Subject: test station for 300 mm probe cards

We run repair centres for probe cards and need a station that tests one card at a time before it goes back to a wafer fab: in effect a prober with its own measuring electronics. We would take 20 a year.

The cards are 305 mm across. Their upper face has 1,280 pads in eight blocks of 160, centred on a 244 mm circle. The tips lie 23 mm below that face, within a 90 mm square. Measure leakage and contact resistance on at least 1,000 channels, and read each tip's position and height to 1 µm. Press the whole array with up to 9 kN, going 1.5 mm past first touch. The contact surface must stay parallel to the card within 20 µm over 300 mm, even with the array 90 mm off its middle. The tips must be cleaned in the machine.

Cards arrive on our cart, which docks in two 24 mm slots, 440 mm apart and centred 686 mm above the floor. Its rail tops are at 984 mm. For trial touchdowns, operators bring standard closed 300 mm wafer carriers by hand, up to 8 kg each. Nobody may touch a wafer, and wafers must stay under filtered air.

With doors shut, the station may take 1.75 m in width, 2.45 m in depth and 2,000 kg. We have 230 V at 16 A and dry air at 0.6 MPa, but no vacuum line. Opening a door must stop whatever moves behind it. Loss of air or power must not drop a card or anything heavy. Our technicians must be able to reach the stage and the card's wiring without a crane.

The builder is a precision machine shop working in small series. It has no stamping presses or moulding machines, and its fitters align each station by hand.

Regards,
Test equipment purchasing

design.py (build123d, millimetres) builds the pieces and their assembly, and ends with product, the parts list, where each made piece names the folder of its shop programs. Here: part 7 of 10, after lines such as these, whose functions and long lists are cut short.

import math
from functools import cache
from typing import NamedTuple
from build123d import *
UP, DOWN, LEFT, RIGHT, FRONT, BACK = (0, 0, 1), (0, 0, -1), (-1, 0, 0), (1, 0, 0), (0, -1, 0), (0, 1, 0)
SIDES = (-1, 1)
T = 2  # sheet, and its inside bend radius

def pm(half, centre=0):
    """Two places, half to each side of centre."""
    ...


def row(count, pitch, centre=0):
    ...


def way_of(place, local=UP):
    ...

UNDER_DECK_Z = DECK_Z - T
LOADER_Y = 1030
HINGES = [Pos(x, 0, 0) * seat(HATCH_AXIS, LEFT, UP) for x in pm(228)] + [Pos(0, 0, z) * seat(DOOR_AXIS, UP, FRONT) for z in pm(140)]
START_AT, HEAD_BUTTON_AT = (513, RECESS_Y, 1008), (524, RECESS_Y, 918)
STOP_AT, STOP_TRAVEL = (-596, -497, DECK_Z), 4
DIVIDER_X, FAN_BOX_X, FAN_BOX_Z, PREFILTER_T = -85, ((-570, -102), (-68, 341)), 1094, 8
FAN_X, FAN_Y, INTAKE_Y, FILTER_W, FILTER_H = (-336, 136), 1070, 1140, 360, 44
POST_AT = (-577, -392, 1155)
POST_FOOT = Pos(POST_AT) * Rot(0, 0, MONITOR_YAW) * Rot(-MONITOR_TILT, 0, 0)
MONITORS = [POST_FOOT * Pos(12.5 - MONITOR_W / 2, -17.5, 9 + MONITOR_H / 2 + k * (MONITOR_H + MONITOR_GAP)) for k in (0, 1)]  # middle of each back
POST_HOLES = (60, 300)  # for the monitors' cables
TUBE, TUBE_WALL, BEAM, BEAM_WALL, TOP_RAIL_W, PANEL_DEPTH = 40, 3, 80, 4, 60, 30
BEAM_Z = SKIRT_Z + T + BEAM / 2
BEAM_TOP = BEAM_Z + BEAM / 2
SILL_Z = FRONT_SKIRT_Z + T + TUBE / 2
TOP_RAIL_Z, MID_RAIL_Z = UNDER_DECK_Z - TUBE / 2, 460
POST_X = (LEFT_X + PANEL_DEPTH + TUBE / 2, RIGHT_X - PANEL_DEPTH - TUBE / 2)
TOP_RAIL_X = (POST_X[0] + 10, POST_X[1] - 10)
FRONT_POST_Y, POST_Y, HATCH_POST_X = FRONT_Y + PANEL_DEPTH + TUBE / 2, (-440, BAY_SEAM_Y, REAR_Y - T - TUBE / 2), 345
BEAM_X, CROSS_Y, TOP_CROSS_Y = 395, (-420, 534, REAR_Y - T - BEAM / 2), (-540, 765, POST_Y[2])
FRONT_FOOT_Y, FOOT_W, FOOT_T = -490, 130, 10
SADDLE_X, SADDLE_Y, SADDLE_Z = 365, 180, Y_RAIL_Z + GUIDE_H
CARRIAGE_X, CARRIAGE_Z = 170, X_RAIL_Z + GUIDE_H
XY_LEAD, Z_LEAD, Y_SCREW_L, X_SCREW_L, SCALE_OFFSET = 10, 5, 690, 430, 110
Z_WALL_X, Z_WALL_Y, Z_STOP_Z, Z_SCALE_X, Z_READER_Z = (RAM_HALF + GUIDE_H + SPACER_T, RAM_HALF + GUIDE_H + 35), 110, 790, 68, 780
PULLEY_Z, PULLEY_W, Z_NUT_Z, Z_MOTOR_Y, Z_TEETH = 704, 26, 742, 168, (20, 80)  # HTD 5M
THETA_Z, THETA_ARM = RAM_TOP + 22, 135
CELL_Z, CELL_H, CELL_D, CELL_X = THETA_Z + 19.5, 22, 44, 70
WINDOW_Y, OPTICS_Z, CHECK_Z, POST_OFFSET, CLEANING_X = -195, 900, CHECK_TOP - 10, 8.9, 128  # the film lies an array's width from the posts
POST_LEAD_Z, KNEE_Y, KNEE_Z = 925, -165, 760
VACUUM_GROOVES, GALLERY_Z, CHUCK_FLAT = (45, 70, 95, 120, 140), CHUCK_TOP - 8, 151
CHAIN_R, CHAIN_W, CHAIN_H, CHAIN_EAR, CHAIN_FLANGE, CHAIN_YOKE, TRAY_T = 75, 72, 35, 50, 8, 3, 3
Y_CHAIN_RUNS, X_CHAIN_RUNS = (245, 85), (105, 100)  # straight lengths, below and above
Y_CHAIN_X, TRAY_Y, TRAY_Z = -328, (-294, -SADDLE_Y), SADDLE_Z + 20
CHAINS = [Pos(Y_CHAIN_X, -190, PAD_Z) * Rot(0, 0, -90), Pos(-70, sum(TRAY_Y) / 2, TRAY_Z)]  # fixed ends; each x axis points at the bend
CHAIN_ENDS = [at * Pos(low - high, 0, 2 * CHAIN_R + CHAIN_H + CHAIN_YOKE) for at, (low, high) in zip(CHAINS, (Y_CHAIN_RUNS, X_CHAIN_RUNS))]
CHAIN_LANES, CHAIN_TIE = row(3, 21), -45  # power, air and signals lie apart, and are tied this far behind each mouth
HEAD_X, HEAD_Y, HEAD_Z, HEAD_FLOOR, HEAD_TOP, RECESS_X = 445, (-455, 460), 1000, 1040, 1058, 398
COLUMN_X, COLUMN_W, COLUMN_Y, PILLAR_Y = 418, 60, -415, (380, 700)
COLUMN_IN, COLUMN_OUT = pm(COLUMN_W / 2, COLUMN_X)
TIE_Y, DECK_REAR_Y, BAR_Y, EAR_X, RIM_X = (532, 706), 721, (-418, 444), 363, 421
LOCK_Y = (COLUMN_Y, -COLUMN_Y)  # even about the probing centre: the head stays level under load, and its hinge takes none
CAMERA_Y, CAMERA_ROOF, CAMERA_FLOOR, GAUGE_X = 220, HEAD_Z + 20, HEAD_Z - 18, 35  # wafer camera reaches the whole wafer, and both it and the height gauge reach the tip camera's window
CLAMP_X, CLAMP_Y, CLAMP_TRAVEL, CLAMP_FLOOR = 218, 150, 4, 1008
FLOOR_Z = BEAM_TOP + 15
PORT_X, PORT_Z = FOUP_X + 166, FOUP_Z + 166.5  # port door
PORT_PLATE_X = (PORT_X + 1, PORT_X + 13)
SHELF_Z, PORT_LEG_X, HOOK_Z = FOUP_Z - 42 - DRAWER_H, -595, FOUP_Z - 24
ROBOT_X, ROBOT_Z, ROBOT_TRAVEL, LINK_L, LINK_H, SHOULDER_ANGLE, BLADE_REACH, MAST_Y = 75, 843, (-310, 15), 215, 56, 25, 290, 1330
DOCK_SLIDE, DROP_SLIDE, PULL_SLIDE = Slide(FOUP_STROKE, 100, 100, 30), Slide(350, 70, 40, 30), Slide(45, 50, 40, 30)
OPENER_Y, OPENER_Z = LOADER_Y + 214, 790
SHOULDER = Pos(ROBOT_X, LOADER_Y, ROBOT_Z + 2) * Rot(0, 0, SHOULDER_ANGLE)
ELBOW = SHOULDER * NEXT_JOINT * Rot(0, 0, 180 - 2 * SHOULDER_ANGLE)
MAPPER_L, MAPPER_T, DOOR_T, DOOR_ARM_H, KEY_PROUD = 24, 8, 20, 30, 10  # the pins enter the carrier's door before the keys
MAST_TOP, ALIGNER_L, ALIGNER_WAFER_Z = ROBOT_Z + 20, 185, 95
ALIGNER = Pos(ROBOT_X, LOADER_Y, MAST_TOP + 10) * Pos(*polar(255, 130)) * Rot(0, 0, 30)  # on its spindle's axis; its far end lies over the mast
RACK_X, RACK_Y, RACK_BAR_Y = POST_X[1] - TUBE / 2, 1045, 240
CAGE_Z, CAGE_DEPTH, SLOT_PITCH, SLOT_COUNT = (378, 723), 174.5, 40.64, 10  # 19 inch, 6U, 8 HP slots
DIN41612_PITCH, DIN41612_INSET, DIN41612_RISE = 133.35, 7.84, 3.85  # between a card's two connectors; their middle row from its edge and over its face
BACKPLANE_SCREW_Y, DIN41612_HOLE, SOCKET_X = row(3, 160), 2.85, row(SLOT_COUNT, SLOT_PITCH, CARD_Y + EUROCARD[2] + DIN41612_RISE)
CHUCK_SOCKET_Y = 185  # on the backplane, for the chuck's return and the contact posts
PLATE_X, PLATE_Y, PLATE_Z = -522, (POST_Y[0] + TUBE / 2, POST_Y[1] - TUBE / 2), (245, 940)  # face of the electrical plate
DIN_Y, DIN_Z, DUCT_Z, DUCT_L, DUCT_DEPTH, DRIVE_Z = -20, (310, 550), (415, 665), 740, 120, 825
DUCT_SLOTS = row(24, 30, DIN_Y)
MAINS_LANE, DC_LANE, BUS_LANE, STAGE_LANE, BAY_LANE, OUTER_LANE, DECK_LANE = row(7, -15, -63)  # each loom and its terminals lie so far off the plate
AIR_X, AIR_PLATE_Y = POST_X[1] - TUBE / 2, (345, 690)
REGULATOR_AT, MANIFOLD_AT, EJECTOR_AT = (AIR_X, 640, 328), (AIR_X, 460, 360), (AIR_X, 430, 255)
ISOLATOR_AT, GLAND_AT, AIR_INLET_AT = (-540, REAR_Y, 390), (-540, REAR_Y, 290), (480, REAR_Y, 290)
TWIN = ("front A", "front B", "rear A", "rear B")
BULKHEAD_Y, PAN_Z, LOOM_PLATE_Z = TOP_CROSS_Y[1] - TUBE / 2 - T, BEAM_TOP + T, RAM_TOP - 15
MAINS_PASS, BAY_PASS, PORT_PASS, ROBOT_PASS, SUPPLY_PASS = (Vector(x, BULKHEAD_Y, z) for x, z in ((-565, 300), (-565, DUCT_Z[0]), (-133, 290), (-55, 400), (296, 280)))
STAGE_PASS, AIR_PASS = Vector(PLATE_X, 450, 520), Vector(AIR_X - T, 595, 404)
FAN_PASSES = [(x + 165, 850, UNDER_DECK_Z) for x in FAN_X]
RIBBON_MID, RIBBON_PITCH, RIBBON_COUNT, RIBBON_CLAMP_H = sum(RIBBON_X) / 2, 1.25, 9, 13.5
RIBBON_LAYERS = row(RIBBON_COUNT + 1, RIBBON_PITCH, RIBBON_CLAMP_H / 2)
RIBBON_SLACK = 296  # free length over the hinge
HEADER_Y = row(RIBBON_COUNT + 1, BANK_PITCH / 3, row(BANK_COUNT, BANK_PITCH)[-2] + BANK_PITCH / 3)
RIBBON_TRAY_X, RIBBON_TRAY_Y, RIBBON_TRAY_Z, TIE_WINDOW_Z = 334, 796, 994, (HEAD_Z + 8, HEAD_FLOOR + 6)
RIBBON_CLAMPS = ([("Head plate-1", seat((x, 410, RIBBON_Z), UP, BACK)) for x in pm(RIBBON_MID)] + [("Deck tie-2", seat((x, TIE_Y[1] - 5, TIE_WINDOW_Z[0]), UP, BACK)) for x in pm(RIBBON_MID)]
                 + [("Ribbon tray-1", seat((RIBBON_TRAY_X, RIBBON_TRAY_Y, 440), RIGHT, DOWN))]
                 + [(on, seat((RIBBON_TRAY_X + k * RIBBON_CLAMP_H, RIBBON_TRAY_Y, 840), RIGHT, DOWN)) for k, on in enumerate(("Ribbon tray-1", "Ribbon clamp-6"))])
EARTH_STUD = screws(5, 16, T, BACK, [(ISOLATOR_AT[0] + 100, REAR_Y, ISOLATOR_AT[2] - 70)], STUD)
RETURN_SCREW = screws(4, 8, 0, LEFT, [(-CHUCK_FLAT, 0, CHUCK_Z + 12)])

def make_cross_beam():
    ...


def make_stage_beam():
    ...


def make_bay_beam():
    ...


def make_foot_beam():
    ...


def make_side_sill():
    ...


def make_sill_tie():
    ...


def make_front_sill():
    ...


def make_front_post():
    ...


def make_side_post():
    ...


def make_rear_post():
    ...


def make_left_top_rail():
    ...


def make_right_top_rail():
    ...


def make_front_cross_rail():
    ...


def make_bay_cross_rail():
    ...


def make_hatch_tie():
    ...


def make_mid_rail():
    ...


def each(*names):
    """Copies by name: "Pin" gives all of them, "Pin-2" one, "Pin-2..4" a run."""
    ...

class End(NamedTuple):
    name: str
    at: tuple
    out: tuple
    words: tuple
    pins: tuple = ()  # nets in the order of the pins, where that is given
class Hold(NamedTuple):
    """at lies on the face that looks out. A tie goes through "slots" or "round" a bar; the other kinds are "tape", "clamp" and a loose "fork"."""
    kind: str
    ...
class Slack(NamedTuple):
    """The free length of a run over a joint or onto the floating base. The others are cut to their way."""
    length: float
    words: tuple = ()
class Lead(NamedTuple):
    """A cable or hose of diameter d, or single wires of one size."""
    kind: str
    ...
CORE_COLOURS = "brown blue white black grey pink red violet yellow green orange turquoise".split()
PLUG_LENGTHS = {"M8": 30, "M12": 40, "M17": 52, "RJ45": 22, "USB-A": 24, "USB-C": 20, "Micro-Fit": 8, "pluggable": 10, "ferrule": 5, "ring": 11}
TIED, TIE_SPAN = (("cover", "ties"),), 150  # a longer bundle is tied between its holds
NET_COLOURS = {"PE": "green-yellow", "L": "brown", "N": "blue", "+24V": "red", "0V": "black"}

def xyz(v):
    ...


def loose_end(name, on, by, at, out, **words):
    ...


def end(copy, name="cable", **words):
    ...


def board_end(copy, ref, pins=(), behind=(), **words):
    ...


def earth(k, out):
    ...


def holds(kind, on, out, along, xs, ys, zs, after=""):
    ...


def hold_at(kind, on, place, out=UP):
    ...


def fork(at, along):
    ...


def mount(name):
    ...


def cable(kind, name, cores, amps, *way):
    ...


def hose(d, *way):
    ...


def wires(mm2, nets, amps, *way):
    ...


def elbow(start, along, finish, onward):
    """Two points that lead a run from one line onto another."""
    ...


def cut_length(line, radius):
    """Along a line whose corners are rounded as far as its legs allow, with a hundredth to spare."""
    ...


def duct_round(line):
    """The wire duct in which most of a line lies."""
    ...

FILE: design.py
def harness(name, after, leads):
    """Merges the ways of the leads into one tree of runs."""
    def stretches(way, stations):
        marks = [k for k, node in enumerate(way) if isinstance(node, (End, Hold)) and stations(node)]
        return [(way[a], way[a + 1:b], way[b]) for a, b in zip(marks, marks[1:])]

    sizes, neighbours, pins, runs = {}, {}, {}, {}
    for lead in leads:
        for a, _, b in stretches(lead.way, bool):
            neighbours.setdefault(a, set()).add(b)
            neighbours.setdefault(b, set()).add(a)
            sizes.setdefault(b, []).extend([lead.d] if lead.d else [WIRE_D[lead.kind]] * len(lead.nets))
        for node in (lead.way[0], lead.way[-1]):
            pins[node] = list(dict.fromkeys([*pins.get(node, node.pins), *lead.nets]))
    kept = [node for node in neighbours if isinstance(node, Hold) and (node.kind != "fork" or len(neighbours[node]) > 2)]
    names = {node: node.name for node in pins} | {node: f"{node.on or 'fork'} {k}" for k, node in enumerate(kept, 1)}

    def middle(node):
        if isinstance(node, End):
            return Vector(node.at) + Vector(node.out) * next((length for by, length in PLUG_LENGTHS.items() if dict(node.words).get("by", "").startswith(by)), 0)
        if node.kind == "clamp":
            return Vector(node.at)
        across = math.hypot(*sizes[node]) * (1.2 if len(sizes[node]) > 1 else 1)
        return Vector(node.at) + Vector(node.out) * round(across / 2 + 0.3, 1)

    def hold_words(node):
        how = {"fork": {}, "tape": {"by": "tape", "on": node.on}, "clamp": {"by": node.on, "row": Vector(node.out).cross(Vector(node.along))}}
        return {**how.get(node.kind, {"tie": node.on}), "at": middle(node), "along": node.along, **({"after": node.after} if node.after else {})}

    for a, between, b in (stretch for lead in leads for stretch in stretches(lead.way, names.get)):
        slack = next((node for node in between if isinstance(node, Slack)), None)
        if shared := runs.get(frozenset((a, b))):
            if not slack and shared["via"][1] > TIE_SPAN:
                shared.update(TIED)
            continue
        points = [Vector(getattr(node, "at", node)) for node in between if node is not slack]
        length, words = (slack.length, dict(slack.words)) if slack else (0, {"dressed": True})
        if not slack and not leads[0].kind.startswith("ribbon"):
            start, finish = middle(a), middle(b)
            line = [start, *(points if between else elbow(start, getattr(a, "along", a.out), finish, getattr(b, "along", b.out))), finish]
            points = [q for p, q, r in zip(line, line[1:], line[2:]) if (q - p).cross(r - q).length > 1]
            if duct := duct_round(line):
                words = {"in": duct}
            elif leads[0].d:
                length, words = cut_length(line, 6 * max(sizes[b])), {}
        runs[frozenset((a, b))] = {"via": [names[a], length, *points, names[b]], **words}

    def cores(lead):
        return [(net, *(str(pins[node].index(net) + 1) for node in (lead.way[0], lead.way[-1])), colour) for net, colour in zip(lead.nets, CORE_COLOURS)]

    def cable_words(lead):
        inside = [[net, one, other, NET_COLOURS["PE"] if net == "PE" else colour, 0 if net == "PE" else lead.amps if k < 3 else min(lead.amps, 0.5)]
                  for k, (net, one, other, colour) in enumerate(cores(lead))]
        return {"kind": lead.kind, "from": lead.way[0].name, "to": lead.way[-1].name, **({} if "ribbon" in lead.kind else {"d": lead.d}),
                **({"cores": inside} if inside else {"amps": lead.amps} if lead.amps else {})}

    return {"name": name, "after": after, "ends": {node.name: dict(node.words) for node in pins}, "holds": {names[node]: hold_words(node) for node in kept},
            "runs": list(runs.values()), "cables": [cable_words(lead) for lead in leads if lead.d],
            "wires": [[net, f"{lead.way[0].name}.{one}", f"{lead.way[-1].name}.{other}", f"{lead.kind} {NET_COLOURS.get(net.split('>')[-1].split()[0], colour)}", 0 if net == "PE" else lead.amps]
                      for lead in leads if not lead.d for net, one, other, colour in cores(lead)]}


# ---------------------------------------------------------------- harnesses: cables and their ways

HOSE_BORES, WIRE_D = {4: 2.5, 6: 4, 8: 5.5}, {"0.25 mm2": 1.1, "0.75 mm2": 2.4, "1.5 mm2": 3, "2.5 mm2": 3.7, "4 mm2": 4.2}
MAINS_CORD, MAINS_CABLE, JACK_CABLE, SUPPLY_CABLE = ("3x2.5 rubber cable", 10.8), ("3x2.5 cable", 8.5), ("6x1.0 screened robot cable", 8), ("2x0.34 cable", 4.2)
SERVO_CABLE, LIFT_CABLE, ARM_CABLE = ("8x0.75 screened robot cable", 8.5), ("8x1.5 screened cable", 9.5), ("4x0.5 screened robot cable", 5.8)
ENCODER_CABLE, BRIDGE_CABLE, KELVIN_CABLE = ("8x0.14 screened robot cable", 4.5), ("4x0.14 screened robot cable", 3.2), ("2x0.14 screened robot cable", 2.8)
SENSOR_CABLE, SAFETY_CABLE, VALVE_CABLE = ("4x0.14 robot cable", 3.2), ("4x0.25 cable", 4.4), ("4x0.25 screened cable", 4.8)
NETWORK_CABLE, USB_CABLE = ("Cat6 robot cable", 4.5), ("USB cable", 4)
SERVO_CORES, SCALE_CORES, REED_CORES, SAFETY_CORES = "U V W PE BRAKE+ BRAKE- DATA+ DATA-", "+5V 0V A+ A- B+ B- LIMIT+ LIMIT-", "+24V OUT IN", "TEST1 IN1 TEST2 IN2"
JACK_CORES = "M+ M- 0V +5V HALL_A HALL_B"
POWER_LANE, AIR_LANE, SIGNAL_LANE = range(3)
ARCH_Z, RISER_Y, MAINS_TIE_Y, READER_PASS = 1015, 385, (1180, 880), (-215, -270, TRAY_Z)
PANEL_BUILT, THETA_BUILT, INSIDE_BUILT = "Earth screw-3", "Inner ring screw-1", "Cage screw-1"  # the steps after which harnesses are laid
FLOOR_BARS, FLOOR_TIE_Y = row(19, 26, ROBOT_X), (890, 1170)


def behind_plate(ys, zs, along, after=""):
    return holds("slots", "Electrical plate-1", RIGHT, along, PLATE_X + T, ys, zs, after)


def on_plate(ys, zs, along):
    return holds("slots", "Electrical plate-1", LEFT, along, PLATE_X, ys, zs)


def on_bulkhead(xs, zs, along):
    return holds("slots", "Bulkhead-1", FRONT, along, xs, BULKHEAD_Y, zs)


def behind_bulkhead(xs, zs, along):
    return holds("slots", "Bulkhead-1", BACK, along, xs, BULKHEAD_Y + T, zs)


def on_pan(xs, ys, along):
    return holds("slots", "Floor pan-1", UP, along, xs, ys, PAN_Z)


def on_floor(x, ys=FLOOR_TIE_Y):
    return holds("round", "Loader floor-1", UP, BACK, x, ys, FLOOR_Z)


def on_loom_plate(xs, ys, along):
    return holds("slots", "Loom plate-1", UP, along, xs, ys, LOOM_PLATE_Z)


def up_column(s, y, zs):
    return holds("tape", f"Front column-{1 + (s > 0)}", (s, 0, 0), UP, s * COLUMN_OUT, COLUMN_Y + y, zs)


def on_theta_arm(x):
    return holds("round", "Theta plate-1", UP, BACK, x, 21 - THETA_ARM, CELL_Z, THETA_BUILT)


def through(at, before, behind, aside=0):
    """Straight through a grommet in the bulkhead, from the front."""
    return [at + (aside, -before, 0), at + (aside, behind, 0)]


def duct_way(lane):
    """Back along the lower duct, up the plate, and forward along the upper one."""
    lower, upper = ([fork((PLATE_X + lane, y, z), BACK) for y in (*DUCT_SLOTS, RISER_Y)] for z in DUCT_Z)
    return [*lower, fork((PLATE_X + lane, RISER_Y, DIN_Z[1]), UP), *upper[::-1]]


def slot_of(terminal):
    """Where on duct_way a terminal's wires leave."""
    way = duct_way(terminal.at[0] - PLATE_X)
    ahead = [k for k, node in enumerate(way) if (node.at[2] - terminal.at[2]) * terminal.out[2] > 0]
    return way, min(ahead, key=lambda k: math.dist(way[k].at, terminal.at))


def ducted(start, finish):
    (way, a), (_, b) = slot_of(start), slot_of(finish)
    drops = [[(*node.at[:2], way[k].at[2])] * (abs(node.at[1] - way[k].at[1]) > 10) for node, k in ((start, a), (finish, b))]
    return [start, *drops[0], *(way[a:b + 1] if a < b else way[b:a + 1][::-1]), *drops[1], finish]


def from_duct(copy, name, toward=BACK):
    """From a terminal on the lower rail to one end of the lower duct."""
    start = end(copy, name)
    way, k = slot_of(start)
    return [start, way[k].at, *(way[k + 1:len(DUCT_SLOTS)] if toward == BACK else way[:k][::-1])]


def over_plate(copy, name):
    start = end(copy, name)
    x, y, _ = start.at
    return [start, (x, y, ARCH_Z), (PLATE_X + T + 4.5, y, ARCH_Z), *behind_plate(y, PLATE_Z[1] - 12, UP)]


def chain_way(k, lane):
    """Through the Y (0) or X (1) energy chain, tied at both mouths."""
    mouth, runs = Pos(CHAIN_TIE, CHAIN_LANES[lane] * (-1) ** k, 0), (Y_CHAIN_RUNS, X_CHAIN_RUNS)[k]
    return [hold_at("round", ("Chain anchor-1", "Cable tray-1")[k], CHAINS[k] * mouth * Pos(0, 0, (CHAIN_FLANGE + T, 0)[k])),
            Slack(round(sum(runs) + math.pi * CHAIN_R - 2 * CHAIN_TIE), (("chain", True),)), hold_at("round", f"{'YX'[k]} chain arm-1", CHAIN_ENDS[k] * mouth, DOWN)]


def both_chains(lane):
    first, second = chain_way(0, lane), chain_way(1, lane)
    (x, _, z), y = first[-1].at, second[0].at[1]
    return [*first, (x, y - 24, z - 5), (x + 28, y, z - 24), (-190, y, TRAY_Z + 9), *second]


def to_ram(lane):
    """Through both chains, and in a bow up to the ram."""
    y = sum(TRAY_Y) / 2 - 3 - 24 * (lane - 1)
    return [*both_chains(lane), Slack(190), (-185, y, 782), *on_loom_plate(-120, y, RIGHT)]


def mains_leads():
    x, y, z = GLAND_AT
    tail = (x, y + 90, 150)
    wall = End("supply", tail, UP, (("by", "open"), ("at", tail), ("out", UP)))
    gland = Hold("clamp", "Mains gland-1", (x, y + 14, z), UP, BACK)
    return [cable(MAINS_CORD, "", "L N PE", 11, wall, gland, (x, y - 46, z), end("Isolator block", "line"))]


def feed_leads():
    x, _, z = ISOLATOR_AT
    return [cable(MAINS_CABLE, "switched", "L N PE", 11, end("Isolator block", "load", after="@service panel"), (x, 1285, z), (x, 1265, FLOOR_Z + 12), *on_floor(x, MAINS_TIE_Y), *through(MAINS_PASS, 60, 30)[::-1],
                  *on_plate((600, 450), MAINS_PASS.Z, BACK), end("Mains filter", "line"))]


def panel_mains_leads():
    def link(mm2, nets, amps, start, finish):
        return wires(mm2, nets, amps, *ducted(end(*start), end(*finish)))

    strip, load = "Terminal strip", ("Mains filter", "load")
    return [link(2.5, "L filtered, N filtered", 11, load, ("Circuit breaker-2", "line")), link(2.5, "L filtered, N filtered", 7, ("Circuit breaker-2", "line"), ("Circuit breaker-1", "line")),
            link(2.5, "PE", 0, load, (strip, "earth")), link(1.5, "PE", 0, (strip, "feed"), ("Power supply-1", "mains")),
            link(1.5, "L control, N control", 4, ("Circuit breaker-2", "load"), ("Power supply-2", "mains")),
            link(1.5, "L control, N control, PE", 2, ("Power supply-2", "mains"), ("Power supply-1", "mains")),
            link(1.5, "L fused, N fused", 7, ("Circuit breaker-1", "load"), ("Contactor-1", "top")), link(1.5, "L between, N between", 7, ("Contactor-1", "bottom"), ("Contactor-2", "bottom")),
            link(1.5, "L drives, N drives", 7, ("Contactor-2", "top"), (strip, "feed")),
            *[link(1.5, "L drives, N drives, PE", amps, (strip, f"drive{k}"), (f"Servo drive-{k}", "mains")) for k, amps in enumerate((2, 2, 3.5), 1)]]


def panel_control_leads():
    def link(mm2, nets, amps, start, finish):
        return wires(mm2, nets, amps, *ducted(end(*start), end(*finish)))

    fuses, relay, small = "Fuse block", "Safety relay", "Small axis drive"
    feed, fused = (("Motor fuse block", side) for side in ("feed", "outputs"))
    (first_low, second_low), (first_top, second_top) = ([(f"Contactor-{k}", side) for k in (1, 2)] for side in ("dc_bottom", "dc_top"))
    drives = [(relay, "drives"), *[(unit, "control") for unit in ("Servo drive-1", small, "Servo drive-3", "Servo drive-2")]]
    return [link(4, "+24V control, 0V control", 13, ("Power supply-1", "output"), (fuses, "feed")),
            *[link(0.75, f"+24V {name}, 0V {name}", amps, (fuses, name), (unit, "supply"))
              for name, unit, amps in (("relay", relay, 2.5), ("controller", "Motion controller", 2), ("amplifier", "Force amplifier", 0.2), ("computer", "Computer", 3.8))],
            link(0.75, "SAFE", 0.1, (relay, "supply"), ("Motion controller", "supply")),
            *[link(4, f"0V {name}>PE", 0, (f"Power supply-{k}", "bond"), ("Terminal strip", name)) for k, name in enumerate(("control", "motors"), 1)],
            link(4, "+24V motors", 12, ("Power supply-2", "output"), first_low), link(4, "+24V between", 12, first_top, second_top),
            link(4, "+24V switched", 12, second_low, feed), link(4, "0V motors", 12, ("Power supply-2", "output"), (small, "supply")),
            *[link(mm2, f"+24V {name} fused", amps, fused, (small, "supply")) for name, mm2, amps in (("lift", 1.5, 8.5), ("arm", 0.75, 3.7), ("theta", 0.75, 0.7))],
            link(4, "+24V motors", 10, first_low, feed), link(1.5, "+24V jacks", 10, fused, ("Jack drive", "supply")), link(4, "0V motors", 10, (small, "supply"), ("Jack drive", "supply")),
            link(0.75, "+24V jack logic, 0V jack logic, STO1 jacks, STO2 jacks", 0.3, (relay, "jacks"), ("Jack drive", "control")),
            link(0.75, "COIL1, 0V coils, MIRROR1", 0.2, (relay, "contactors"), first_low), link(0.75, "COIL2, 0V coils, MIRROR2", 0.2, (relay, "contactors"), second_low),
            link(0.75, "MIRROR", 0.1, first_top, second_top),
            *[link(0.75, "+24V logic, 0V logic, STO1, STO2", 2, start, finish) for start, finish in zip(drives, drives[1:])]]


def bus_looms():
    units = "Motion controller", "Force amplifier", "Servo drive-1", "Jack drive", "Small axis drive", "Servo drive-3", "Servo drive-2"
    pairs = [(end("Computer", "controller"), end(units[0], "host"))] + [(end(a, "bus_out"), end(b, "bus_in")) for a, b in zip(units, units[1:])]
    return {f"Fieldbus {k}": (PANEL_BUILT, [cable(NETWORK_CABLE, "", "", 0, *ducted(*pair))]) for k, pair in enumerate(pairs, 1)}


def stage_power_leads():
    down = [*behind_plate(-110, 620, UP), Slack(300), (-490, -105, 520), (-400, -90, 495)]
    return [cable(SERVO_CABLE, "X", SERVO_CORES, 2.6, *over_plate("Servo drive-2", "motor"), *down, *chain_way(0, POWER_LANE), (-349, -215, 658), (-290, -200, 610), (-225, -200, TRAY_Z + 7),
                  *holds("slots", "Cable tray-1", UP, RIGHT, -148, -200, TRAY_Z), (-90, -193, 574), (-30, -193, 574), (40, -193, 565), (170, -193, 565),
                  *holds("slots", "Cable tray-1", UP, RIGHT, 245, -200, TRAY_Z), (285, -200, 565), (362, -205, 621), end("Stage motor-2")),
            cable(SERVO_CABLE, "Z", SERVO_CORES, 4.4, *over_plate("Servo drive-3", "motor"), *down, *both_chains(POWER_LANE), (-175, -216, 740), mount("lift power front"), mount("lift power rear"),
                  (-175, 130, 738), (-175, Z_MOTOR_Y, 842), end("Lift motor")),
            cable(ENCODER_CABLE, "theta", "A+ A- B+ B- +24V 0V DATA+ DATA-", 0.7, *over_plate("Small axis drive", "theta"), *down, *to_ram(POWER_LANE),
                  (-95, -216, 820), (-55, -231, 853), *holds("tape", "Optics housing-1", FRONT, RIGHT, 15, WINDOW_Y - 33, 853), (95, -231, 853), end("Theta actuator"))]


def stage_signal_leads():
    x, y, z = STAGE_PASS
    lane = PLATE_X + STAGE_LANE
    out = [(lane, y, z), fork((x - 8, y, z), RIGHT), (x + 36, y, z), (x + 36, y - 70, z), *behind_plate((300, 30), z, BACK), Slack(330, TIED), (-480, -35, 510), (-350, -50, 495)]

    def control(name, unit="Motion controller"):
        return [*from_duct(unit, name), (lane, y, DUCT_Z[0]), *out]

    y_chain, ram = chain_way(0, SIGNAL_LANE), to_ram(SIGNAL_LANE)
    carriage = [*both_chains(SIGNAL_LANE), (-140, -258, 740), (-195, -240, 712), (-175, -130, 710), mount("readers")]
    hole = Vector(READER_PASS)
    chuck = [*ram, (-85, -264, 823), (-46, -255, 872), *holds("tape", "Optics housing-1", LEFT, BACK, -40, WINDOW_Y - 15, 872), Slack(120), (-42, -170, 878), (-14, -140, 882), *on_theta_arm(-8)]
    cell_z = CELL_Z + 14
    left, right = holds("tape", "Theta plate-1", UP, BACK, pm(58), -5, CELL_Z, THETA_BUILT)
    cell_ways = [(-12, -86, cell_z)], [(-14, -80, 878), (-42, -36, 876), left], [(-4, -90, cell_z)], [(-4, -80, cell_z), (20, -60, cell_z), (44, -36, 877), right]
    return [cable(ENCODER_CABLE, "Y scale", SCALE_CORES, 0.2, *control("y_scale"), *y_chain, (-307, hole.Y, 650), hole + (0, 0, 50), hole - (0, 0, 28), (-110, hole.Y, 534),
                  *holds("tape", "Saddle-1", DOWN, BACK, -SCALE_OFFSET, -150, SADDLE_Z), end("Scale reader-1")),
            cable(ENCODER_CABLE, "X scale", SCALE_CORES, 0.2, *control("x_scale"), *carriage, (-180, 20, 705), (-205, 88, 705), (-205, 88, 652),
                  *holds("tape", "Carriage-1", DOWN, RIGHT, -160, 88, CARRIAGE_Z), end("Scale reader-2")),
            cable(ENCODER_CABLE, "Z scale", SCALE_CORES, 0.2, *control("z_scale"), *carriage, mount("z reader"), (-172, 122, 710), (-125, 120, Z_READER_Z), (-30, Z_WALL_Y, Z_READER_Z), end("Z reader")),
            cable(NETWORK_CABLE, "", "", 0.1, end("Computer", "tip_camera"), *out, *ram, (-70, -264, 823), (-70, -270, OPTICS_Z), (-124, -270, OPTICS_Z), end("Tip camera")),
            cable(SENSOR_CABLE, "tip light", "+24V 0V", 0.15, *control("tip_light"), *ram, (-95, -264, 823), (-95, -250, 857), (-112, WINDOW_Y, 857), end("Microscope lens-1", "light")),
            cable(SENSOR_CABLE, "pins", REED_CORES, 0.02, *control("pins"), *chuck, (0, -60, 879), (0, -34, 862), end("Pin cylinder", "reeds", after="Pin cylinder screw-1")),
            *[cable(BRIDGE_CABLE, f"cell {k}", "EX+ EX- SIG+ SIG-", 0.03, *control(f"cell{k}", "Force amplifier"), *chuck, *way, end(f"Load cell-{k}")) for k, way in enumerate(cell_ways, 1)]]


def stage_air_leads():
    """Hoses to mounts, locks and chuck, and the measuring leads, which share the chains' middle lane with them."""
    def valve(name):
        start = end("Valve manifold", name)
        return [start, (*start.at[:2], 424), *holds("slots", "Air plate-1", RIGHT, BACK, AIR_X, 356, 424), (556, 315, 424), gather]

    gather = fork((535, 300, 290), UP)
    right, (join, left) = on_pan(505, 220, BACK), on_pan((150, -280), 150, RIGHT)
    across = [*right, *on_pan(320, 150, RIGHT), join, left]
    side = on_pan(-500, 20, BACK)
    fronts = [*across, *side, *on_pan(-500, -240, BACK)], [*right, *on_pan(505, (0, -240), BACK)]
    ram = [*side, *behind_plate(-70, 380, UP, *each("Plate screw-1")), Slack(340, TIED), (-500, -70, 490), (-380, -70, 497), *to_ram(AIR_LANE)]
    ram_left = [(-92, -240, 822), (-72, -240, 842), (-45, -232, 842), *holds("tape", "Optics housing-1", LEFT, BACK, -40, WINDOW_Y - 5, 845)]
    ram_right = on_loom_plate((-45, 85), -250, RIGHT)
    nets = tuple(f"S10_CH{k}" for k in range(1, 7))
    meter = [board_end("Backplane-2", "J36", nets, (362, RACK_Y + CHUCK_SOCKET_Y, CAGE_Z[1])), (330, RACK_Y + CHUCK_SOCKET_Y, CAGE_Z[1]), (340, 1265, 670), (392, 1262, 600),
             *holds("tape", "Card cage-1", BACK, UP, 395, RACK_Y + 210, (490, 330)),
             (395, 1262, 270), (FLOOR_BARS[-1], 1262, 243), *on_floor(FLOOR_BARS[-1])[::-1], *through(SUPPLY_PASS, 25, 35, 12)[::-1], *on_pan(270, (630, 330), BACK), join, left, *ram]
    mount_ways = [*fronts[0], (-500, -290, 228), (-BEAM_X, -290, 267)], across, [*fronts[1], (505, -290, 228), (BEAM_X, -290, 267)], [(535, 300, 250), (BEAM_X, 300, 267)]
    return [*[hose(4, end("Valve manifold", f"mount{k}"), gather, *way, end(f"Air mount-{k}", "P")) for k, way in enumerate(mount_ways, 1)],
            *[hose(4, *valve(f"{name}_lock front {port}"), *way, Slack(450), (s * 505, -350, 260), (s * 500, -385, 470), *up_column(s, 25, (580, 800)), end(f"Lock cylinder-{k}", port))
              for k, s, name, way in zip((1, 2), SIDES, ("left", "right"), fronts) for port in "AB"],
            *[hose(4, *valve(f"pins {port}"), *across, *ram, *ram_left, Slack(128), (-42, -165, 862), (-5, -143, 884), *on_theta_arm(6),
                   (x, -66, 879), (x, -44, 872), (x, -24, 864), end("Pin cylinder", port, after="Pin cylinder screw-1")) for port, x in zip("AB", pm(4.5))],
            hose(4, end("Vacuum ejector", "V"), (563, 340, 263), (563, 325, 335), (535, 300, 335), gather, *across, *ram, *ram_right, *on_loom_plate(130, -200, BACK), Slack(300),
                 (165, -120, 880), (195, -30, 935), loose_end("chuck vacuum", "Vacuum fitting-1", "fitting", (CHUCK_FLAT + 16, 0, GALLERY_Z), RIGHT)),
            cable(KELVIN_CABLE, "", " ".join(nets[:2]), 0.1, *meter, *ram_left, Slack(268), (-70, -160, 865), (-150, -90, 900),
                  loose_end("chuck return", "Return screw-1", "ring M4", RETURN_SCREW.seats[0], FRONT, row=LEFT)),
            *[cable(KELVIN_CABLE, "", " ".join(nets[2 * k:2 * k + 2]), 0.1, *meter, ram_right[0], fork((0, -256, 875), UP), (x, -256, POST_LEAD_Z), (x, WINDOW_Y, POST_LEAD_Z),
                    loose_end(f"post {k}", f"Contact post-{k}", "solder", (x, WINDOW_Y, CHECK_Z - 4), DOWN, row=BACK, pitch=0.5, after="Tip camera-1")) for k, x in enumerate(pm(POST_OFFSET), 1)]]


def left_jack_leads():
    return [cable(JACK_CABLE, "left jack", JACK_CORES, 5, *over_plate("Jack drive", "left_jack"), *behind_plate(-60, 700, UP), Slack(240), (-490, -50, 620), end("Head actuator-1"))]


def rear_power_leads():
    trunk = [*behind_plate((200, 375), 800, BACK), *behind_plate(560, 600, UP), *behind_plate(650, 520, BACK), *on_bulkhead((-420, -140), 520, RIGHT)]
    x, _, z = ROBOT_PASS
    robot = [*trunk, (x, 730, 520), (x, 709, 470), (x, 709, z), (x, 805, z), (x, 805, 245), *on_floor(x)]
    top, y, servo = MAST_TOP + 50, MAST_Y + 30, end("Arm servo-1", "in")
    mast = [*robot, (x, 1235, 243), (150, 1235, 243), (144, y, 243), mount("mast foot"), mount("mast top")]
    return [cable(SERVO_CABLE, "Y", SERVO_CORES, 2.6, *over_plate("Servo drive-1", "motor"), *trunk[:-1], Slack(375), (-250, 700, 495), end("Stage motor-1")),
            cable(JACK_CABLE, "right jack", JACK_CORES, 5, *over_plate("Jack drive", "right_jack"), *trunk, *on_bulkhead((40, 380), 520, RIGHT), Slack(160), (465, 725, 540),
                  mount("pillar rear"), mount("pillar front"), Slack(450), (470, 100, 570), (450, 10, 595), end("Head actuator-2")),
            cable(LIFT_CABLE, "robot lift", SERVO_CORES, 8.5, *over_plate("Small axis drive", "lift"), *robot, (-90, 1230, 255), (-90, MAST_Y - 31, 292), end("Robot lift")),
            cable(ARM_CABLE, "aligner", "+24V 0V CANH CANL", 0.5, *over_plate("Small axis drive", "aligner"), *mast, (ALIGNER * Pos(ALIGNER_L + 88, 0, 30)).position, end("Aligner")),
            cable(ARM_CABLE, "arm", "+24V 0V CANH CANL", 3.2, *over_plate("Small axis drive", "arm"), *mast,
                  (ROBOT_X + 68, y, top), (ROBOT_X - 68, y, top), mount("mast loop"), Slack(430), (7, y, 540), (18, 1318, 500), (29, 1275, 540), mount("robot"),
                  (29, 1275, 795), (45, 1200, 804), mount("robot shoulder"), (48, 1115, 804), (0, 1085, servo.at[2]), (0, LOADER_Y, servo.at[2]), servo)]


def link_leads(k, link):
    """From one arm servo up through its own hollow shaft, and along the link to the next."""
    def at(x, z):
        return (link * Pos(x, 0, z)).position

    return [wires(0.25, "+24V arm, 0V arm, CANH arm, CANL arm", 1, end(f"Arm servo-{k}", "out", fitted_in_place=True), Slack(200), at(0, -48), at(0, 0), at(5, 38), at(50, 30),
                  hold_at("tape", f"Robot link-{k}", link * Pos(110, 0, 6)), end(f"Arm servo-{k + 1}", "in"))]


def deck_leads():
    """To the head, its rear locks and the lamp, and on along the bulkhead to the air plate."""
    lane, top = PLATE_X + DECK_LANE, on_bulkhead(-490, 880, UP)

    def control(name, unit="Motion controller"):
        return [*from_duct(unit, name), (lane, 410, DUCT_Z[0]), (PLATE_X - 7, 570, 490), *on_plate(620, 490, BACK), *on_plate(685, (600, PLATE_Z[1] - 12), UP),
                (PLATE_X - 7, 685, 985), (-490, 735, 985), *top]

    junction = fork((-335, BULKHEAD_Y - 6, 700), RIGHT)
    left_fork, right_fork = fork((-490, BULKHEAD_Y - 7, 790), UP), fork((460, BULKHEAD_Y - 7, 700), RIGHT)
    trunk, crossing = [left_fork, *on_bulkhead(-410, 700, RIGHT), junction], [*on_bulkhead((-260, 80, 420), 700, RIGHT), right_fork]
    head = [(-335, BULKHEAD_Y - 6, 750), *on_bulkhead(-335, 800, UP), Slack(490, (("cover", "braid"),)), (-335, 700, 900), (-335, 560, 930), mount("head")]
    x, y, z = AIR_PASS - (0, 0, 11)
    air = [*crossing, *on_bulkhead(505, 600, UP), (505, 738, 520), (510, y, 470), (510, y, z), fork((x, y, z), RIGHT)]
    under = HEAD_Z - 4

    def taped(along, xs, ys):
        return holds("tape", "Head plate-1", DOWN, along, xs, ys, HEAD_Z)

    def from_valve(name):
        start = end("Valve manifold", name)
        return [start, (*start.at[:2], 422), (582, start.at[1] + 30, 425), (582, y, 420), (575, y, z), *air[::-1]]

    def to_lock(s, port):
        k, side = (2, "right") if s > 0 else (1, "left")
        return [Slack(130), mount(f"{side} lock"), *holds("tape", f"Rear pillar-{k}", (s, 0, 0), UP, s * COLUMN_OUT, LOCK_Y[1], 810), end(f"Lock cylinder-{k + 2}", port)]

    behind = CAMERA_Y + 80
    inward = taped(RIGHT, -260, behind)
    across = [*inward, *taped(RIGHT, 20, behind)]
    clamps = ([*taped(BACK, -335, 250), *taped(BACK, -347, 60), (-347, 0, under), (-312, 0, under)],
              [*across, *taped(RIGHT, 270, behind), *taped(BACK, 347, (200, 60)), (347, 0, under), (312, 0, under)])
    clamp_sides = list(zip((1, 2), SIDES, ("left", "right"), clamps))
    camera = end("Computer", "wafer_camera")
    return [cable(NETWORK_CABLE, "", "", 0.1, camera, (*camera.at[:2], 995), (-490, 735, 995), *top, *trunk, *head, *inward, (-205, behind, under), (-205, CAMERA_Y, under), end("Wafer camera")),
            cable(SENSOR_CABLE, "wafer light", "+24V 0V", 0.15, *control("wafer_light"), *trunk, *head, *inward, (-180, behind, under), (-140, CAMERA_Y + 43, under), end("Wafer lens", "light")),
            cable(BRIDGE_CABLE, "gauge", "+24V 0V SIG+ SIG-", 0.05, *control("gauge"), *trunk, *head, *across, (82, behind, under), (82, CAMERA_Y + 45, under), (82, CAMERA_Y, CAMERA_ROOF - 4.5), end("Height gauge")),
            cable(SENSOR_CABLE, "lamp", "+24V 0V", 0.2, *control("lamp"), *trunk, air[0], (-220, 738, 700), *on_bulkhead(-220, 880, UP), Slack(170), (-260, 735, 960),
                  *holds("tape", "Deck tie-2", DOWN, BACK, -300, TIE_Y[1] - 8, HEAD_Z), end("Stage lamp")),
            cable(VALVE_CABLE, "valves", "+24V 0V CANH CANL", 0.5, *control("valves"), *trunk, *air, (588, y, z), end("Valve manifold")),
            cable(SENSOR_CABLE, "dump", "+24V 0V", 0.05, *control("dump", "Safety relay"), *trunk, *air, (592, y, z), (590, y - 20, MANIFOLD_AT[2] + 12), end("Valve manifold", "dump")),
            cable(SENSOR_CABLE, "ejector", "+24V 0V VALVE VACUUM", 0.05, *control("ejector"), *trunk, *air, (578, y, z), (582, 585, EJECTOR_AT[2]), end("Vacuum ejector")),
            cable(SENSOR_CABLE, "air", "+24V 0V PRESSURE", 0.02, *control("pressure"), *trunk, *air, (584, y, z), (590, y, 313), end("Air regulator", "switch")),
            cable(SENSOR_CABLE, "rear left lock", REED_CORES, 0.02, *control("rear_locks"), left_fork, *to_lock(-1, "reeds")),
            cable(SENSOR_CABLE, "rear right lock", REED_CORES, 0.02, *control("rear_locks"), *trunk, *crossing, *to_lock(1, "reeds")),
            *[cable(SENSOR_CABLE, f"{side} edge", SAFETY_CORES, 0.02, *control(f"{side}_edge", "Safety relay"), *way, *to_lock(s, "reeds")[:2], (s * 453, 590, 745),
                    *holds("tape", f"Rear pillar-{k}", (s, 0, 0), UP, s * COLUMN_OUT, 590, 945), end(f"Side edge-{k}"))
              for k, s, side, way in ((1, -1, "left", [left_fork]), (2, 1, "right", [*trunk, *crossing]))],
            *[hose(4, *from_valve(f"left_lock rear {port}"), *trunk[::-1], *to_lock(-1, port)) for port in "AB"],
            *[hose(4, *from_valve(f"right_lock rear {port}")[:1 - len(crossing)], *to_lock(1, port)) for port in "AB"],
            *[hose(4, *from_valve(f"clamp {side}"), junction, *head, *way, (s * 292, 0, CLAMP_FLOOR + 10), end(f"Clamp cylinder-{k}", "A")) for k, s, side, way in clamp_sides],
            *[cable(SENSOR_CABLE, f"{side} clamp", REED_CORES, 0.02, *from_valve("clamps sensor"), junction, *head, *way, (s * 292, 0, CLAMP_FLOOR + 3.5), end(f"Clamp cylinder-{k}", "reeds"))
              for k, s, side, way in clamp_sides]]


def front_leads():
    lane, y = PLATE_X + OUTER_LANE, -590
    out = fork((lane, PLATE_Y[0] - 12, DUCT_Z[0]), BACK)
    pan = on_pan((-550, -410, -130, 160, 440), y, RIGHT)

    def floor(unit, name, ties):
        return [*from_duct(unit, name, FRONT), out, (lane, -490, DUCT_Z[0]), (lane, y, PAN_Z + 6), *pan[:ties]]

    def column(s):
        return [Slack(430), (s * 500, -570, 300), (s * 497, -470, 480), *up_column(s, -25, (600, 830))]

    def post(k, x, zs):
        return holds("round", f"Front post-{k}", BACK, UP, x, FRONT_POST_Y + TUBE / 2, zs)

    relay, controller, corner = "Safety relay", "Motion controller", post(4, POST_X[1], (380, 580, 780))
    riser = [out, (lane, -460, DUCT_Z[0]), (STOP_AT[0], -455, 470), (STOP_AT[0], PLATE_Y[0] - 4, 510), *holds("slots", "Electrical plate-1", FRONT, UP, STOP_AT[0], PLATE_Y[0], (560, 890))]
    return [cable(SAFETY_CABLE, "stop", SAFETY_CORES, 0.02, *from_duct(relay, "stop", FRONT), *riser, end("Stop switch", "contacts", after="Stop switch-1")),
            cable(SENSOR_CABLE, "front edge", SAFETY_CORES, 0.02, *from_duct(relay, "front_edge", FRONT), *riser, (STOP_AT[0], -425, 940), (-560, -470, 1000), (-460, -475, 1000),
                  end("Front edge", after="Front edge-1")),
            cable(SAFETY_CABLE, "hatch", SAFETY_CORES, 0.02, *floor(relay, "hatch", 2), *post(2, -HATCH_POST_X, (380, 640, 920)), (-HATCH_POST_X, -645, 990), (-290, -567, TOP_RAIL_Z - 2),
                  end("Interlock switch-1")),
            cable(SAFETY_CABLE, "head", SAFETY_CORES, 0.02, *floor(relay, "head", 5), *column(1), (452, -440, 855), (452, -363, 880), (470, -363, 910), (470, -363, 968), end("Interlock switch-3")),
            cable(SAFETY_CABLE, "start", "+24V RESET LAMP 0V", 0.02, *floor(relay, "start", 5), *corner, (POST_X[1], -645, 830), (START_AT[0], -580, 900), (START_AT[0], -580, START_AT[2]),
                  end("Start button", "contacts", after="Start button nut-1")),
            cable(SAFETY_CABLE, "head button", SAFETY_CORES, 0.02, *floor(relay, "button", 5), *corner, (POST_X[1], -645, 820), (HEAD_BUTTON_AT[0], -595, 870),
                  (HEAD_BUTTON_AT[0], -595, HEAD_BUTTON_AT[2]), end("Head button", "contacts", after="Head button nut-1")),
            *[cable(SENSOR_CABLE, name, REED_CORES, 0.02, *floor(controller, name, ties), *column(s), end(f"Lock cylinder-{k}", "reeds"))
              for k, s, name, ties in ((1, -1, "left_lock", 1), (2, 1, "right_lock", 5))]]


def monitor_leads():
    def in_post(y, z):
        return (POST_FOOT * Pos(0, y, z)).position

    x, y, _ = POST_AT
    z = PLATE_Z[1] - 24
    trunk = [*on_plate((350, 180, -290), z, BACK), (PLATE_X - 6, y + 25, z), (x, y, z + 30), POST_AT, fork(in_post(0, 25), way_of(POST_FOOT))]
    return [cable(USB_CABLE, "", "", 0.75, end("Computer", f"monitor{k}"), *trunk, in_post(0, hole), in_post(36, hole), (at * Pos(100, 54, -80)).position, end(f"Monitor-{k}"))
            for k, at, hole in zip((1, 2), MONITORS, POST_HOLES)]


def bay_leads():
    lane = PLATE_X + BAY_LANE
    out = [*on_plate(620, DUCT_Z[0], BACK), *through(BAY_PASS, 60, 8), fork(BAY_PASS + (0, 15, 0), BACK)]

    def control(unit, name):
        return [*from_duct(unit, name), (lane, 480, DUCT_Z[0]), (PLATE_X - 8, 570, DUCT_Z[0]), *out]

    turn, wall = BAY_PASS + (0, 48, 0), BULKHEAD_Y + 8
    across = [turn, (-490, wall, 470), *behind_bulkhead((-440, -210, 30, 260), 470, RIGHT)]
    up = [turn, (BAY_PASS.X, wall, 500), *behind_bulkhead(BAY_PASS.X, (540, 750, 950), UP)]
    roof = [(BAY_PASS.X, wall, 990), (BAY_PASS.X, 810, 1005), (BAY_PASS.X, 810, UNDER_DECK_Z - 4), *holds("tape", "Bay top cover-1", DOWN, RIGHT, (-500, -240, 0, 230), 810, UNDER_DECK_Z)]
    y = RACK_Y - 90
    cage_ways = [(305, wall, 470), (305, y, 420), (305, y, CAGE_Z[0])], [*behind_bulkhead(315, 660, UP), (315, wall, 690), (315, 785, CAGE_Z[1]), (315, y, CAGE_Z[1])]
    return [*[cable(SUPPLY_CABLE, "", "+24V GND", 1.5, *control("Fuse block", f"cage{k}"), *across, *way, board_end(f"Backplane-{k}", "J1", behind=(354, y, CAGE_Z[k - 1]))) for k, way in enumerate(cage_ways, 1)],
            cable(USB_CABLE, "", "", 0.1, end("Computer", "meter"), *out, *across, (298, wall, 470), (298, RACK_Y - 180, 430), (298, RACK_Y - 180, CAGE_Z[0]), board_end("Backplane-1", "J2", behind=(334, RACK_Y - 180, CAGE_Z[0]))),
            cable(SENSOR_CABLE, "pod", "+24V 0V PRESENT", 0.02, *control("Motion controller", "pod"), *across[:4], *behind_bulkhead(-170, 620, UP), (-170, wall, 680), (-190, 830, 680), end("Pod sensor")),
            cable(SENSOR_CABLE, "dock", REED_CORES, 0.02, *control("Motion controller", "dock"), turn, (-596, 830, SHELF_Z + 3), (-596, 860, SHELF_Z + 3),
                  *holds("tape", "Port shelf-1", UP, BACK, -596, 930, SHELF_Z), (-596, LOADER_Y - 20, SHELF_Z + 14), end("Dock slide", "reeds")),
            cable(SAFETY_CABLE, "door", SAFETY_CORES, 0.02, *control("Safety relay", "door"), *up, (BAY_PASS.X, wall, 985), (-670, 820, 1011), end("Interlock switch-2")),
            *[cable(SUPPLY_CABLE, f"fan {k}", "+24V 0V", 1.3, *control("Fuse block", f"fan{k}"), *up, *roof[:3 + 2 * k], (x - 40, 812, z - 4), (x, y, z - 28), (x, y, z + 24),
                    (FAN_X[k - 1] + 60, INTAKE_Y - 140, FAN_BOX_Z - 7), end(f"Fan-{k}")) for k, (x, y, z) in enumerate(FAN_PASSES, 1)]]

def port_air_leads():
    x, y, z = AIR_PASS + (0, 0, 10)
    trunk = [fork((563, 560, 422), BACK), (566, y, z), (522, y, z), (522, 730, 350), *on_bulkhead((440, 190, -40), 335, RIGHT), (PORT_PASS.X + 30, 730, 330), *through(PORT_PASS, 45, 10),
             fork(PORT_PASS + (0, 25, 0), BACK)]

    def valve(name, port):
        start = end("Valve manifold", f"{name} {port}")
        return [start, (*start.at[:2], 422), *trunk]

    floor = on_floor(PORT_PASS.X)
    rear = LOADER_Y + 246
    opener = [*floor, (PORT_PASS.X, 1285, 246), (-284, 1285, 246), (-284, 1250, 330), mount("port riser"), (-284, 1250, 520), (-325, rear, 600), (-325, rear, 665), (-267, rear, 665), mount("port loop"),
              Slack(385, (("cover", "spiral"),)), (-267, rear, 585), (-216, rear, 535), (-165, rear, 585), mount("opener")]
    arm = holds("tape", "Door arm-1", UP, BACK, PORT_X + 32, (OPENER_Y, 960), OPENER_Z + PULL_SLIDE.height + DOOR_ARM_H)
    door = [*opener, Slack(225), (-165, rear + 15, 872), (-220, rear + 35, 876)]
    dock = [PORT_PASS + (0, 55, 0), (-200, 752, 330), *behind_bulkhead((-260, -440), 330, RIGHT), (-490, 752, 330), (-520, 850, 400), (-608, 860, SHELF_Z + 4), *holds("tape", "Port shelf-1", UP, BACK, -608, 950, SHELF_Z)]

    hook = [*dock[:3], (-305, 752, 330), (-279, 820, 370), *holds("tape", "Port plate-1", LEFT, UP, PORT_PLATE_X[0], 820, 480), (-279, 820, HOOK_Z),
            *holds("tape", "Port plate-1", LEFT, BACK, PORT_PLATE_X[0], 875, HOOK_Z)]
    actuators = [  # valve, its outlets, the sensors' socket, unit, its sensors' lead, the way there, and the straight length before each port
        ("hook", "AB", "hook", "Hook actuator", "reeds", hook, 24),
        ("drop", "AB", "drop", "Drop slide", "sensor", [*floor, (PORT_PASS.X, OPENER_Y, 246)], 75),
        ("pull", "AB", "pull", "Pull slide", "reeds", [*opener, (-165, rear, 825), (-165, rear + 35, 825)], 35),
        ("key", TWIN[:2], "keys", "Key actuator-1", "reeds", [*door, *arm], 38),
        ("key", TWIN[2:], "keys", "Key actuator-2", "reeds", [*door, arm[0]], 42)]

    def last(finish, reach):
        return [Vector(finish.at) + Vector(finish.out) * reach, finish]

    return [*[hose(4, *valve("dock", port), *dock, *last(end("Dock slide", port), 24)) for port in "AB"],
            *[hose(4, *valve(name, outlet), *way, *last(end(unit, port), reach)) for name, outlets, _, unit, _, way, reach in actuators for outlet, port in zip(outlets, "AB")],
            *[cable(SENSOR_CABLE, unit.lower(), REED_CORES if lead == "reeds" else "+24V 0V POSITION", 0.02, *valve(socket, "sensor"), *way, *last(end(unit, lead), reach))
              for _, _, socket, unit, lead, way, reach in actuators],
            cable(SENSOR_CABLE, "mapper", "+24V 0V WAFER", 0.02, *valve("mapper", "sensor"), *door, arm[0], (PORT_X + 36, LOADER_Y + 165, 864), *last(end("Mapping sensor"), 60))]


def supply_air_leads():
    x, y, z = AIR_INLET_AT
    inlet, bar = end("Air regulator", "inlet"), FLOOR_BARS[-2]
    return [hose(8, loose_end("inlet", "Air inlet-1", "fitting", (x, y - 20, z), FRONT), Slack(380), (x - 30, 1300, z), (bar + 20, 1280, 250), *on_floor(bar)[::-1], *through(SUPPLY_PASS, 65, 35, -10)[::-1],
                 (360, 680, 295), (410, 738, 295), *on_bulkhead(450, 295, RIGHT), (490, 738, 295), (525, 703, inlet.at[2] - 15), (inlet.at[0], 705, inlet.at[2]), inlet)]


def ribbon_looms():
    """Each stack passes through the head's hinge axis, crosses over behind the bulkhead, and is folded onto its backplane."""
    def grip(k, layer):
        return hold_at("clamp", f"Ribbon clamp-{k}", RIBBON_CLAMPS[k - 1][1] * Pos(0, 0, RIBBON_LAYERS[layer]))

    def from_head(side, layer, ref):
        x, head, deck, down = pm(RIBBON_MID)[side], grip(1 + side, layer), grip(3 + side, layer), grip(6 + side, layer)
        z = RIBBON_TRAY_Z + 2 + layer + (RIBBON_COUNT + 2) * side
        lead = [(7.2, 1048), (8.5, head.at[2])] if layer < RIBBON_COUNT else [(8, 1048), (13, 1055), (21, 1055), (23, head.at[2])]  # the shortest has a bow, to be plugged with the dock raised
        way = [board_end("Motherboard-1", ref, exit=BACK), *[(x, HEADER_Y[layer] + back, level) for back, level in lead],
               head, Slack(RIBBON_SLACK), deck, (x, 722 + layer / 2, deck.at[2]), (x, 736 + layer / 2, z), (x, RIBBON_TRAY_Y, z), (*down.at[:2], z), down, *[grip(5, layer)] * (not side)]
        return way, down.at[0]

    def ribbon(ways, *way):
        return "@prober", [Lead(f"ribbon {ways}-way", 0.95, way)]

    looms = {}
    for side, middle in enumerate(CAGE_Z):
        z = middle - DIN41612_PITCH / 2
        for layer in range(RIBBON_COUNT):
            way, x = from_head(side, layer, f"J{37 + len(looms)}")
            slot = RIBBON_COUNT - layer - side
            y = RACK_Y + SOCKET_X[slot] + SLOT_PITCH / 2
            looms[f"Head ribbon {len(looms) + 1}"] = ribbon(64, *way, (x, RIBBON_TRAY_Y, z), (x, y - 28, z), (361.5, y - 10, z),
                                                         board_end(f"Backplane-{side + 1}", f"J{8 + 3 * slot}", exit=FRONT))
    way, x = from_head(1, RIBBON_COUNT, "J63")  # supply and bus of the relay boards
    looms[f"Head ribbon {len(looms) + 1}"] = ribbon(10, *way, (x, RIBBON_TRAY_Y, 800), (x, RACK_Y + 130, 800), board_end("Backplane-2", "J4", exit=UP))
    y = RACK_Y - 130
    looms["Cage link"] = ribbon(20, board_end("Backplane-1", "J3", exit=UP), (361.5, y, CAGE_Z[0] + 20), (344, y, CAGE_Z[0] + 50), (344, y, CAGE_Z[1] - 22), (361.5, y, CAGE_Z[1] - 10),
                                board_end("Backplane-2", "J3", exit=DOWN))
    return looms


def door_earth(hinge):
    """A loop from a door's hinge nut to its panel's."""
    at, k = HINGES[hinge], 2 * hinge + 2
    rings = [loose_end(name, *each(f"{name}-{k}"), "ring M5", at * Pos(x, 12, z), way_of(at), row=xyz(way_of(at, BACK))) for name, x, z in (("Door nut", 16, 29), ("Hinge nut", -16, -11))]
    return [wires(1.5, "PE", 0, rings[0], Slack(170), (at * Pos(10, 45, 80)).position, rings[1])]


def service_earth():
    x, y, z = EARTH_STUD.seats[0].position
    start = end("Isolator block", "panel")
    return [wires(2.5, "PE", 0, start, (x, *start.at[1:]), (x, y - 5, z + 35), loose_end("service panel", *each("Service nut"), "ring M5", (x, y - T, z), UP, row=FRONT))]


LOOMS = {
    "Mains cord": ("Isolator block-1", mains_leads()),
    "Mains feed": (INSIDE_BUILT, feed_leads()),
    "Frame earth": ("@service panel", [wires(2.5, "PE", 0, end("Isolator block", "earth"), (-630, 1343, 390), (-641, POST_Y[2], 380), earth(1, UP))]),
    "Service earth": ("Isolator block-1", service_earth()),
    "Plate earth": (PANEL_BUILT, [wires(2.5, "PE", 0, end("Terminal strip", "plate"), (PLATE_X + MAINS_LANE, -335, 490), (PLATE_X - 4, -345, 470), earth(3, BACK))]),
    "Base earth": (INSIDE_BUILT, [wires(4, "PE", 0, earth(2, UP), Slack(190), (-480, -250, 540), earth(4, LEFT))]),
    "Hatch earth": (*each("Door nut-4"), door_earth(0)),
    "Door earth": (*each("Door nut-8"), door_earth(2)),
    "Panel mains": (PANEL_BUILT, panel_mains_leads()),
    "Panel control": (PANEL_BUILT, panel_control_leads()),
    **bus_looms(),
    "Stage power": (INSIDE_BUILT, stage_power_leads()),
    "Stage signals": (INSIDE_BUILT, stage_signal_leads()),
    "Stage air": (INSIDE_BUILT, stage_air_leads()),
    "Left jack": (INSIDE_BUILT, left_jack_leads()),
    "Rear power": (INSIDE_BUILT, rear_power_leads()),
    "Upper arm": ("Arm screw-1", link_leads(1, SHOULDER)),
    "Forearm": ("Arm screw-5", link_leads(2, ELBOW)),
    "Deck": (INSIDE_BUILT, deck_leads()),
    "Front controls": (INSIDE_BUILT, front_leads()),
    "Monitors": ("Pivot screw-1", monitor_leads()),
    "Bay": (INSIDE_BUILT, bay_leads()),
    "Port air": (INSIDE_BUILT, port_air_leads()),
    "Air supply": (INSIDE_BUILT, supply_air_leads()),
    "Manifold air": (*each("Air unit screw-1"), [hose(8, end("Air regulator", "outlet"), end("Valve manifold", "P"))]),
    "Ejector air": (*each("Air unit screw-1"), [hose(6, end("Valve manifold", "ejector"), end("Vacuum ejector", "P"))]),
    **ribbon_looms()}


if __name__ == "__main__":
    assembly = Compound(children=[
        *[Pos(0, CROSS_Y[k], BEAM_Z) * make_cross_beam() for k in range(3)],  # Cross beam
        *[Pos(x, 0, BEAM_Z) * make_stage_beam() for x in pm(BEAM_X)],  # Stage beam
        *[Pos(x, CROSS_Y[1], BEAM_Z) * make_bay_beam() for x in pm(BEAM_X)],  # Bay beam
        *[Pos(x, FRONT_FOOT_Y, BEAM_Z) * make_foot_beam() for x in pm(BEAM_X)],  # Foot beam
        *[Pos(x, 0, BEAM_Z) * make_side_sill() for x in POST_X],  # Side sill
        *[Pos(x, FRONT_POST_Y, SILL_Z) * make_sill_tie() for x in POST_X],  # Sill tie
        Pos(0, FRONT_POST_Y, SILL_Z) * make_front_sill(),  # Front sill-1
        *[Pos(x, FRONT_POST_Y, SILL_Z) * Rot(0, 0, turn) * make_front_post() for x, turn in ((POST_X[0], 0), (-HATCH_POST_X, 90), (HATCH_POST_X, -90), (POST_X[1], 90))],  # Front post
        *[Pos(x, POST_Y[k], BEAM_TOP) * Rot(0, 0, 180 * k) * make_side_post() for x in POST_X for k in (0, 1)],  # Side post
        *[Pos(x, POST_Y[2], BEAM_TOP) * make_rear_post() for x in POST_X],  # Rear post
        Pos(TOP_RAIL_X[0], 0, TOP_RAIL_Z) * make_left_top_rail(),  # Left top rail-1
        Pos(TOP_RAIL_X[1], 0, TOP_RAIL_Z) * make_right_top_rail(),  # Right top rail-1
        Pos(0, TOP_CROSS_Y[0], TOP_RAIL_Z) * make_front_cross_rail(),  # Front cross rail-1
        *[Pos(0, y, TOP_RAIL_Z) * make_bay_cross_rail() for y in TOP_CROSS_Y[1:]],  # Bay cross rail
        *[Pos(x, FRONT_POST_Y, TOP_RAIL_Z) * make_hatch_tie() for x in pm(HATCH_POST_X)],  # Hatch tie
        *[Pos(POST_X[k], 0, MID_RAIL_Z) * Rot(0, 180 - 180 * k, 0) * make_mid_rail() for k in (0, 1)],  # Mid rail
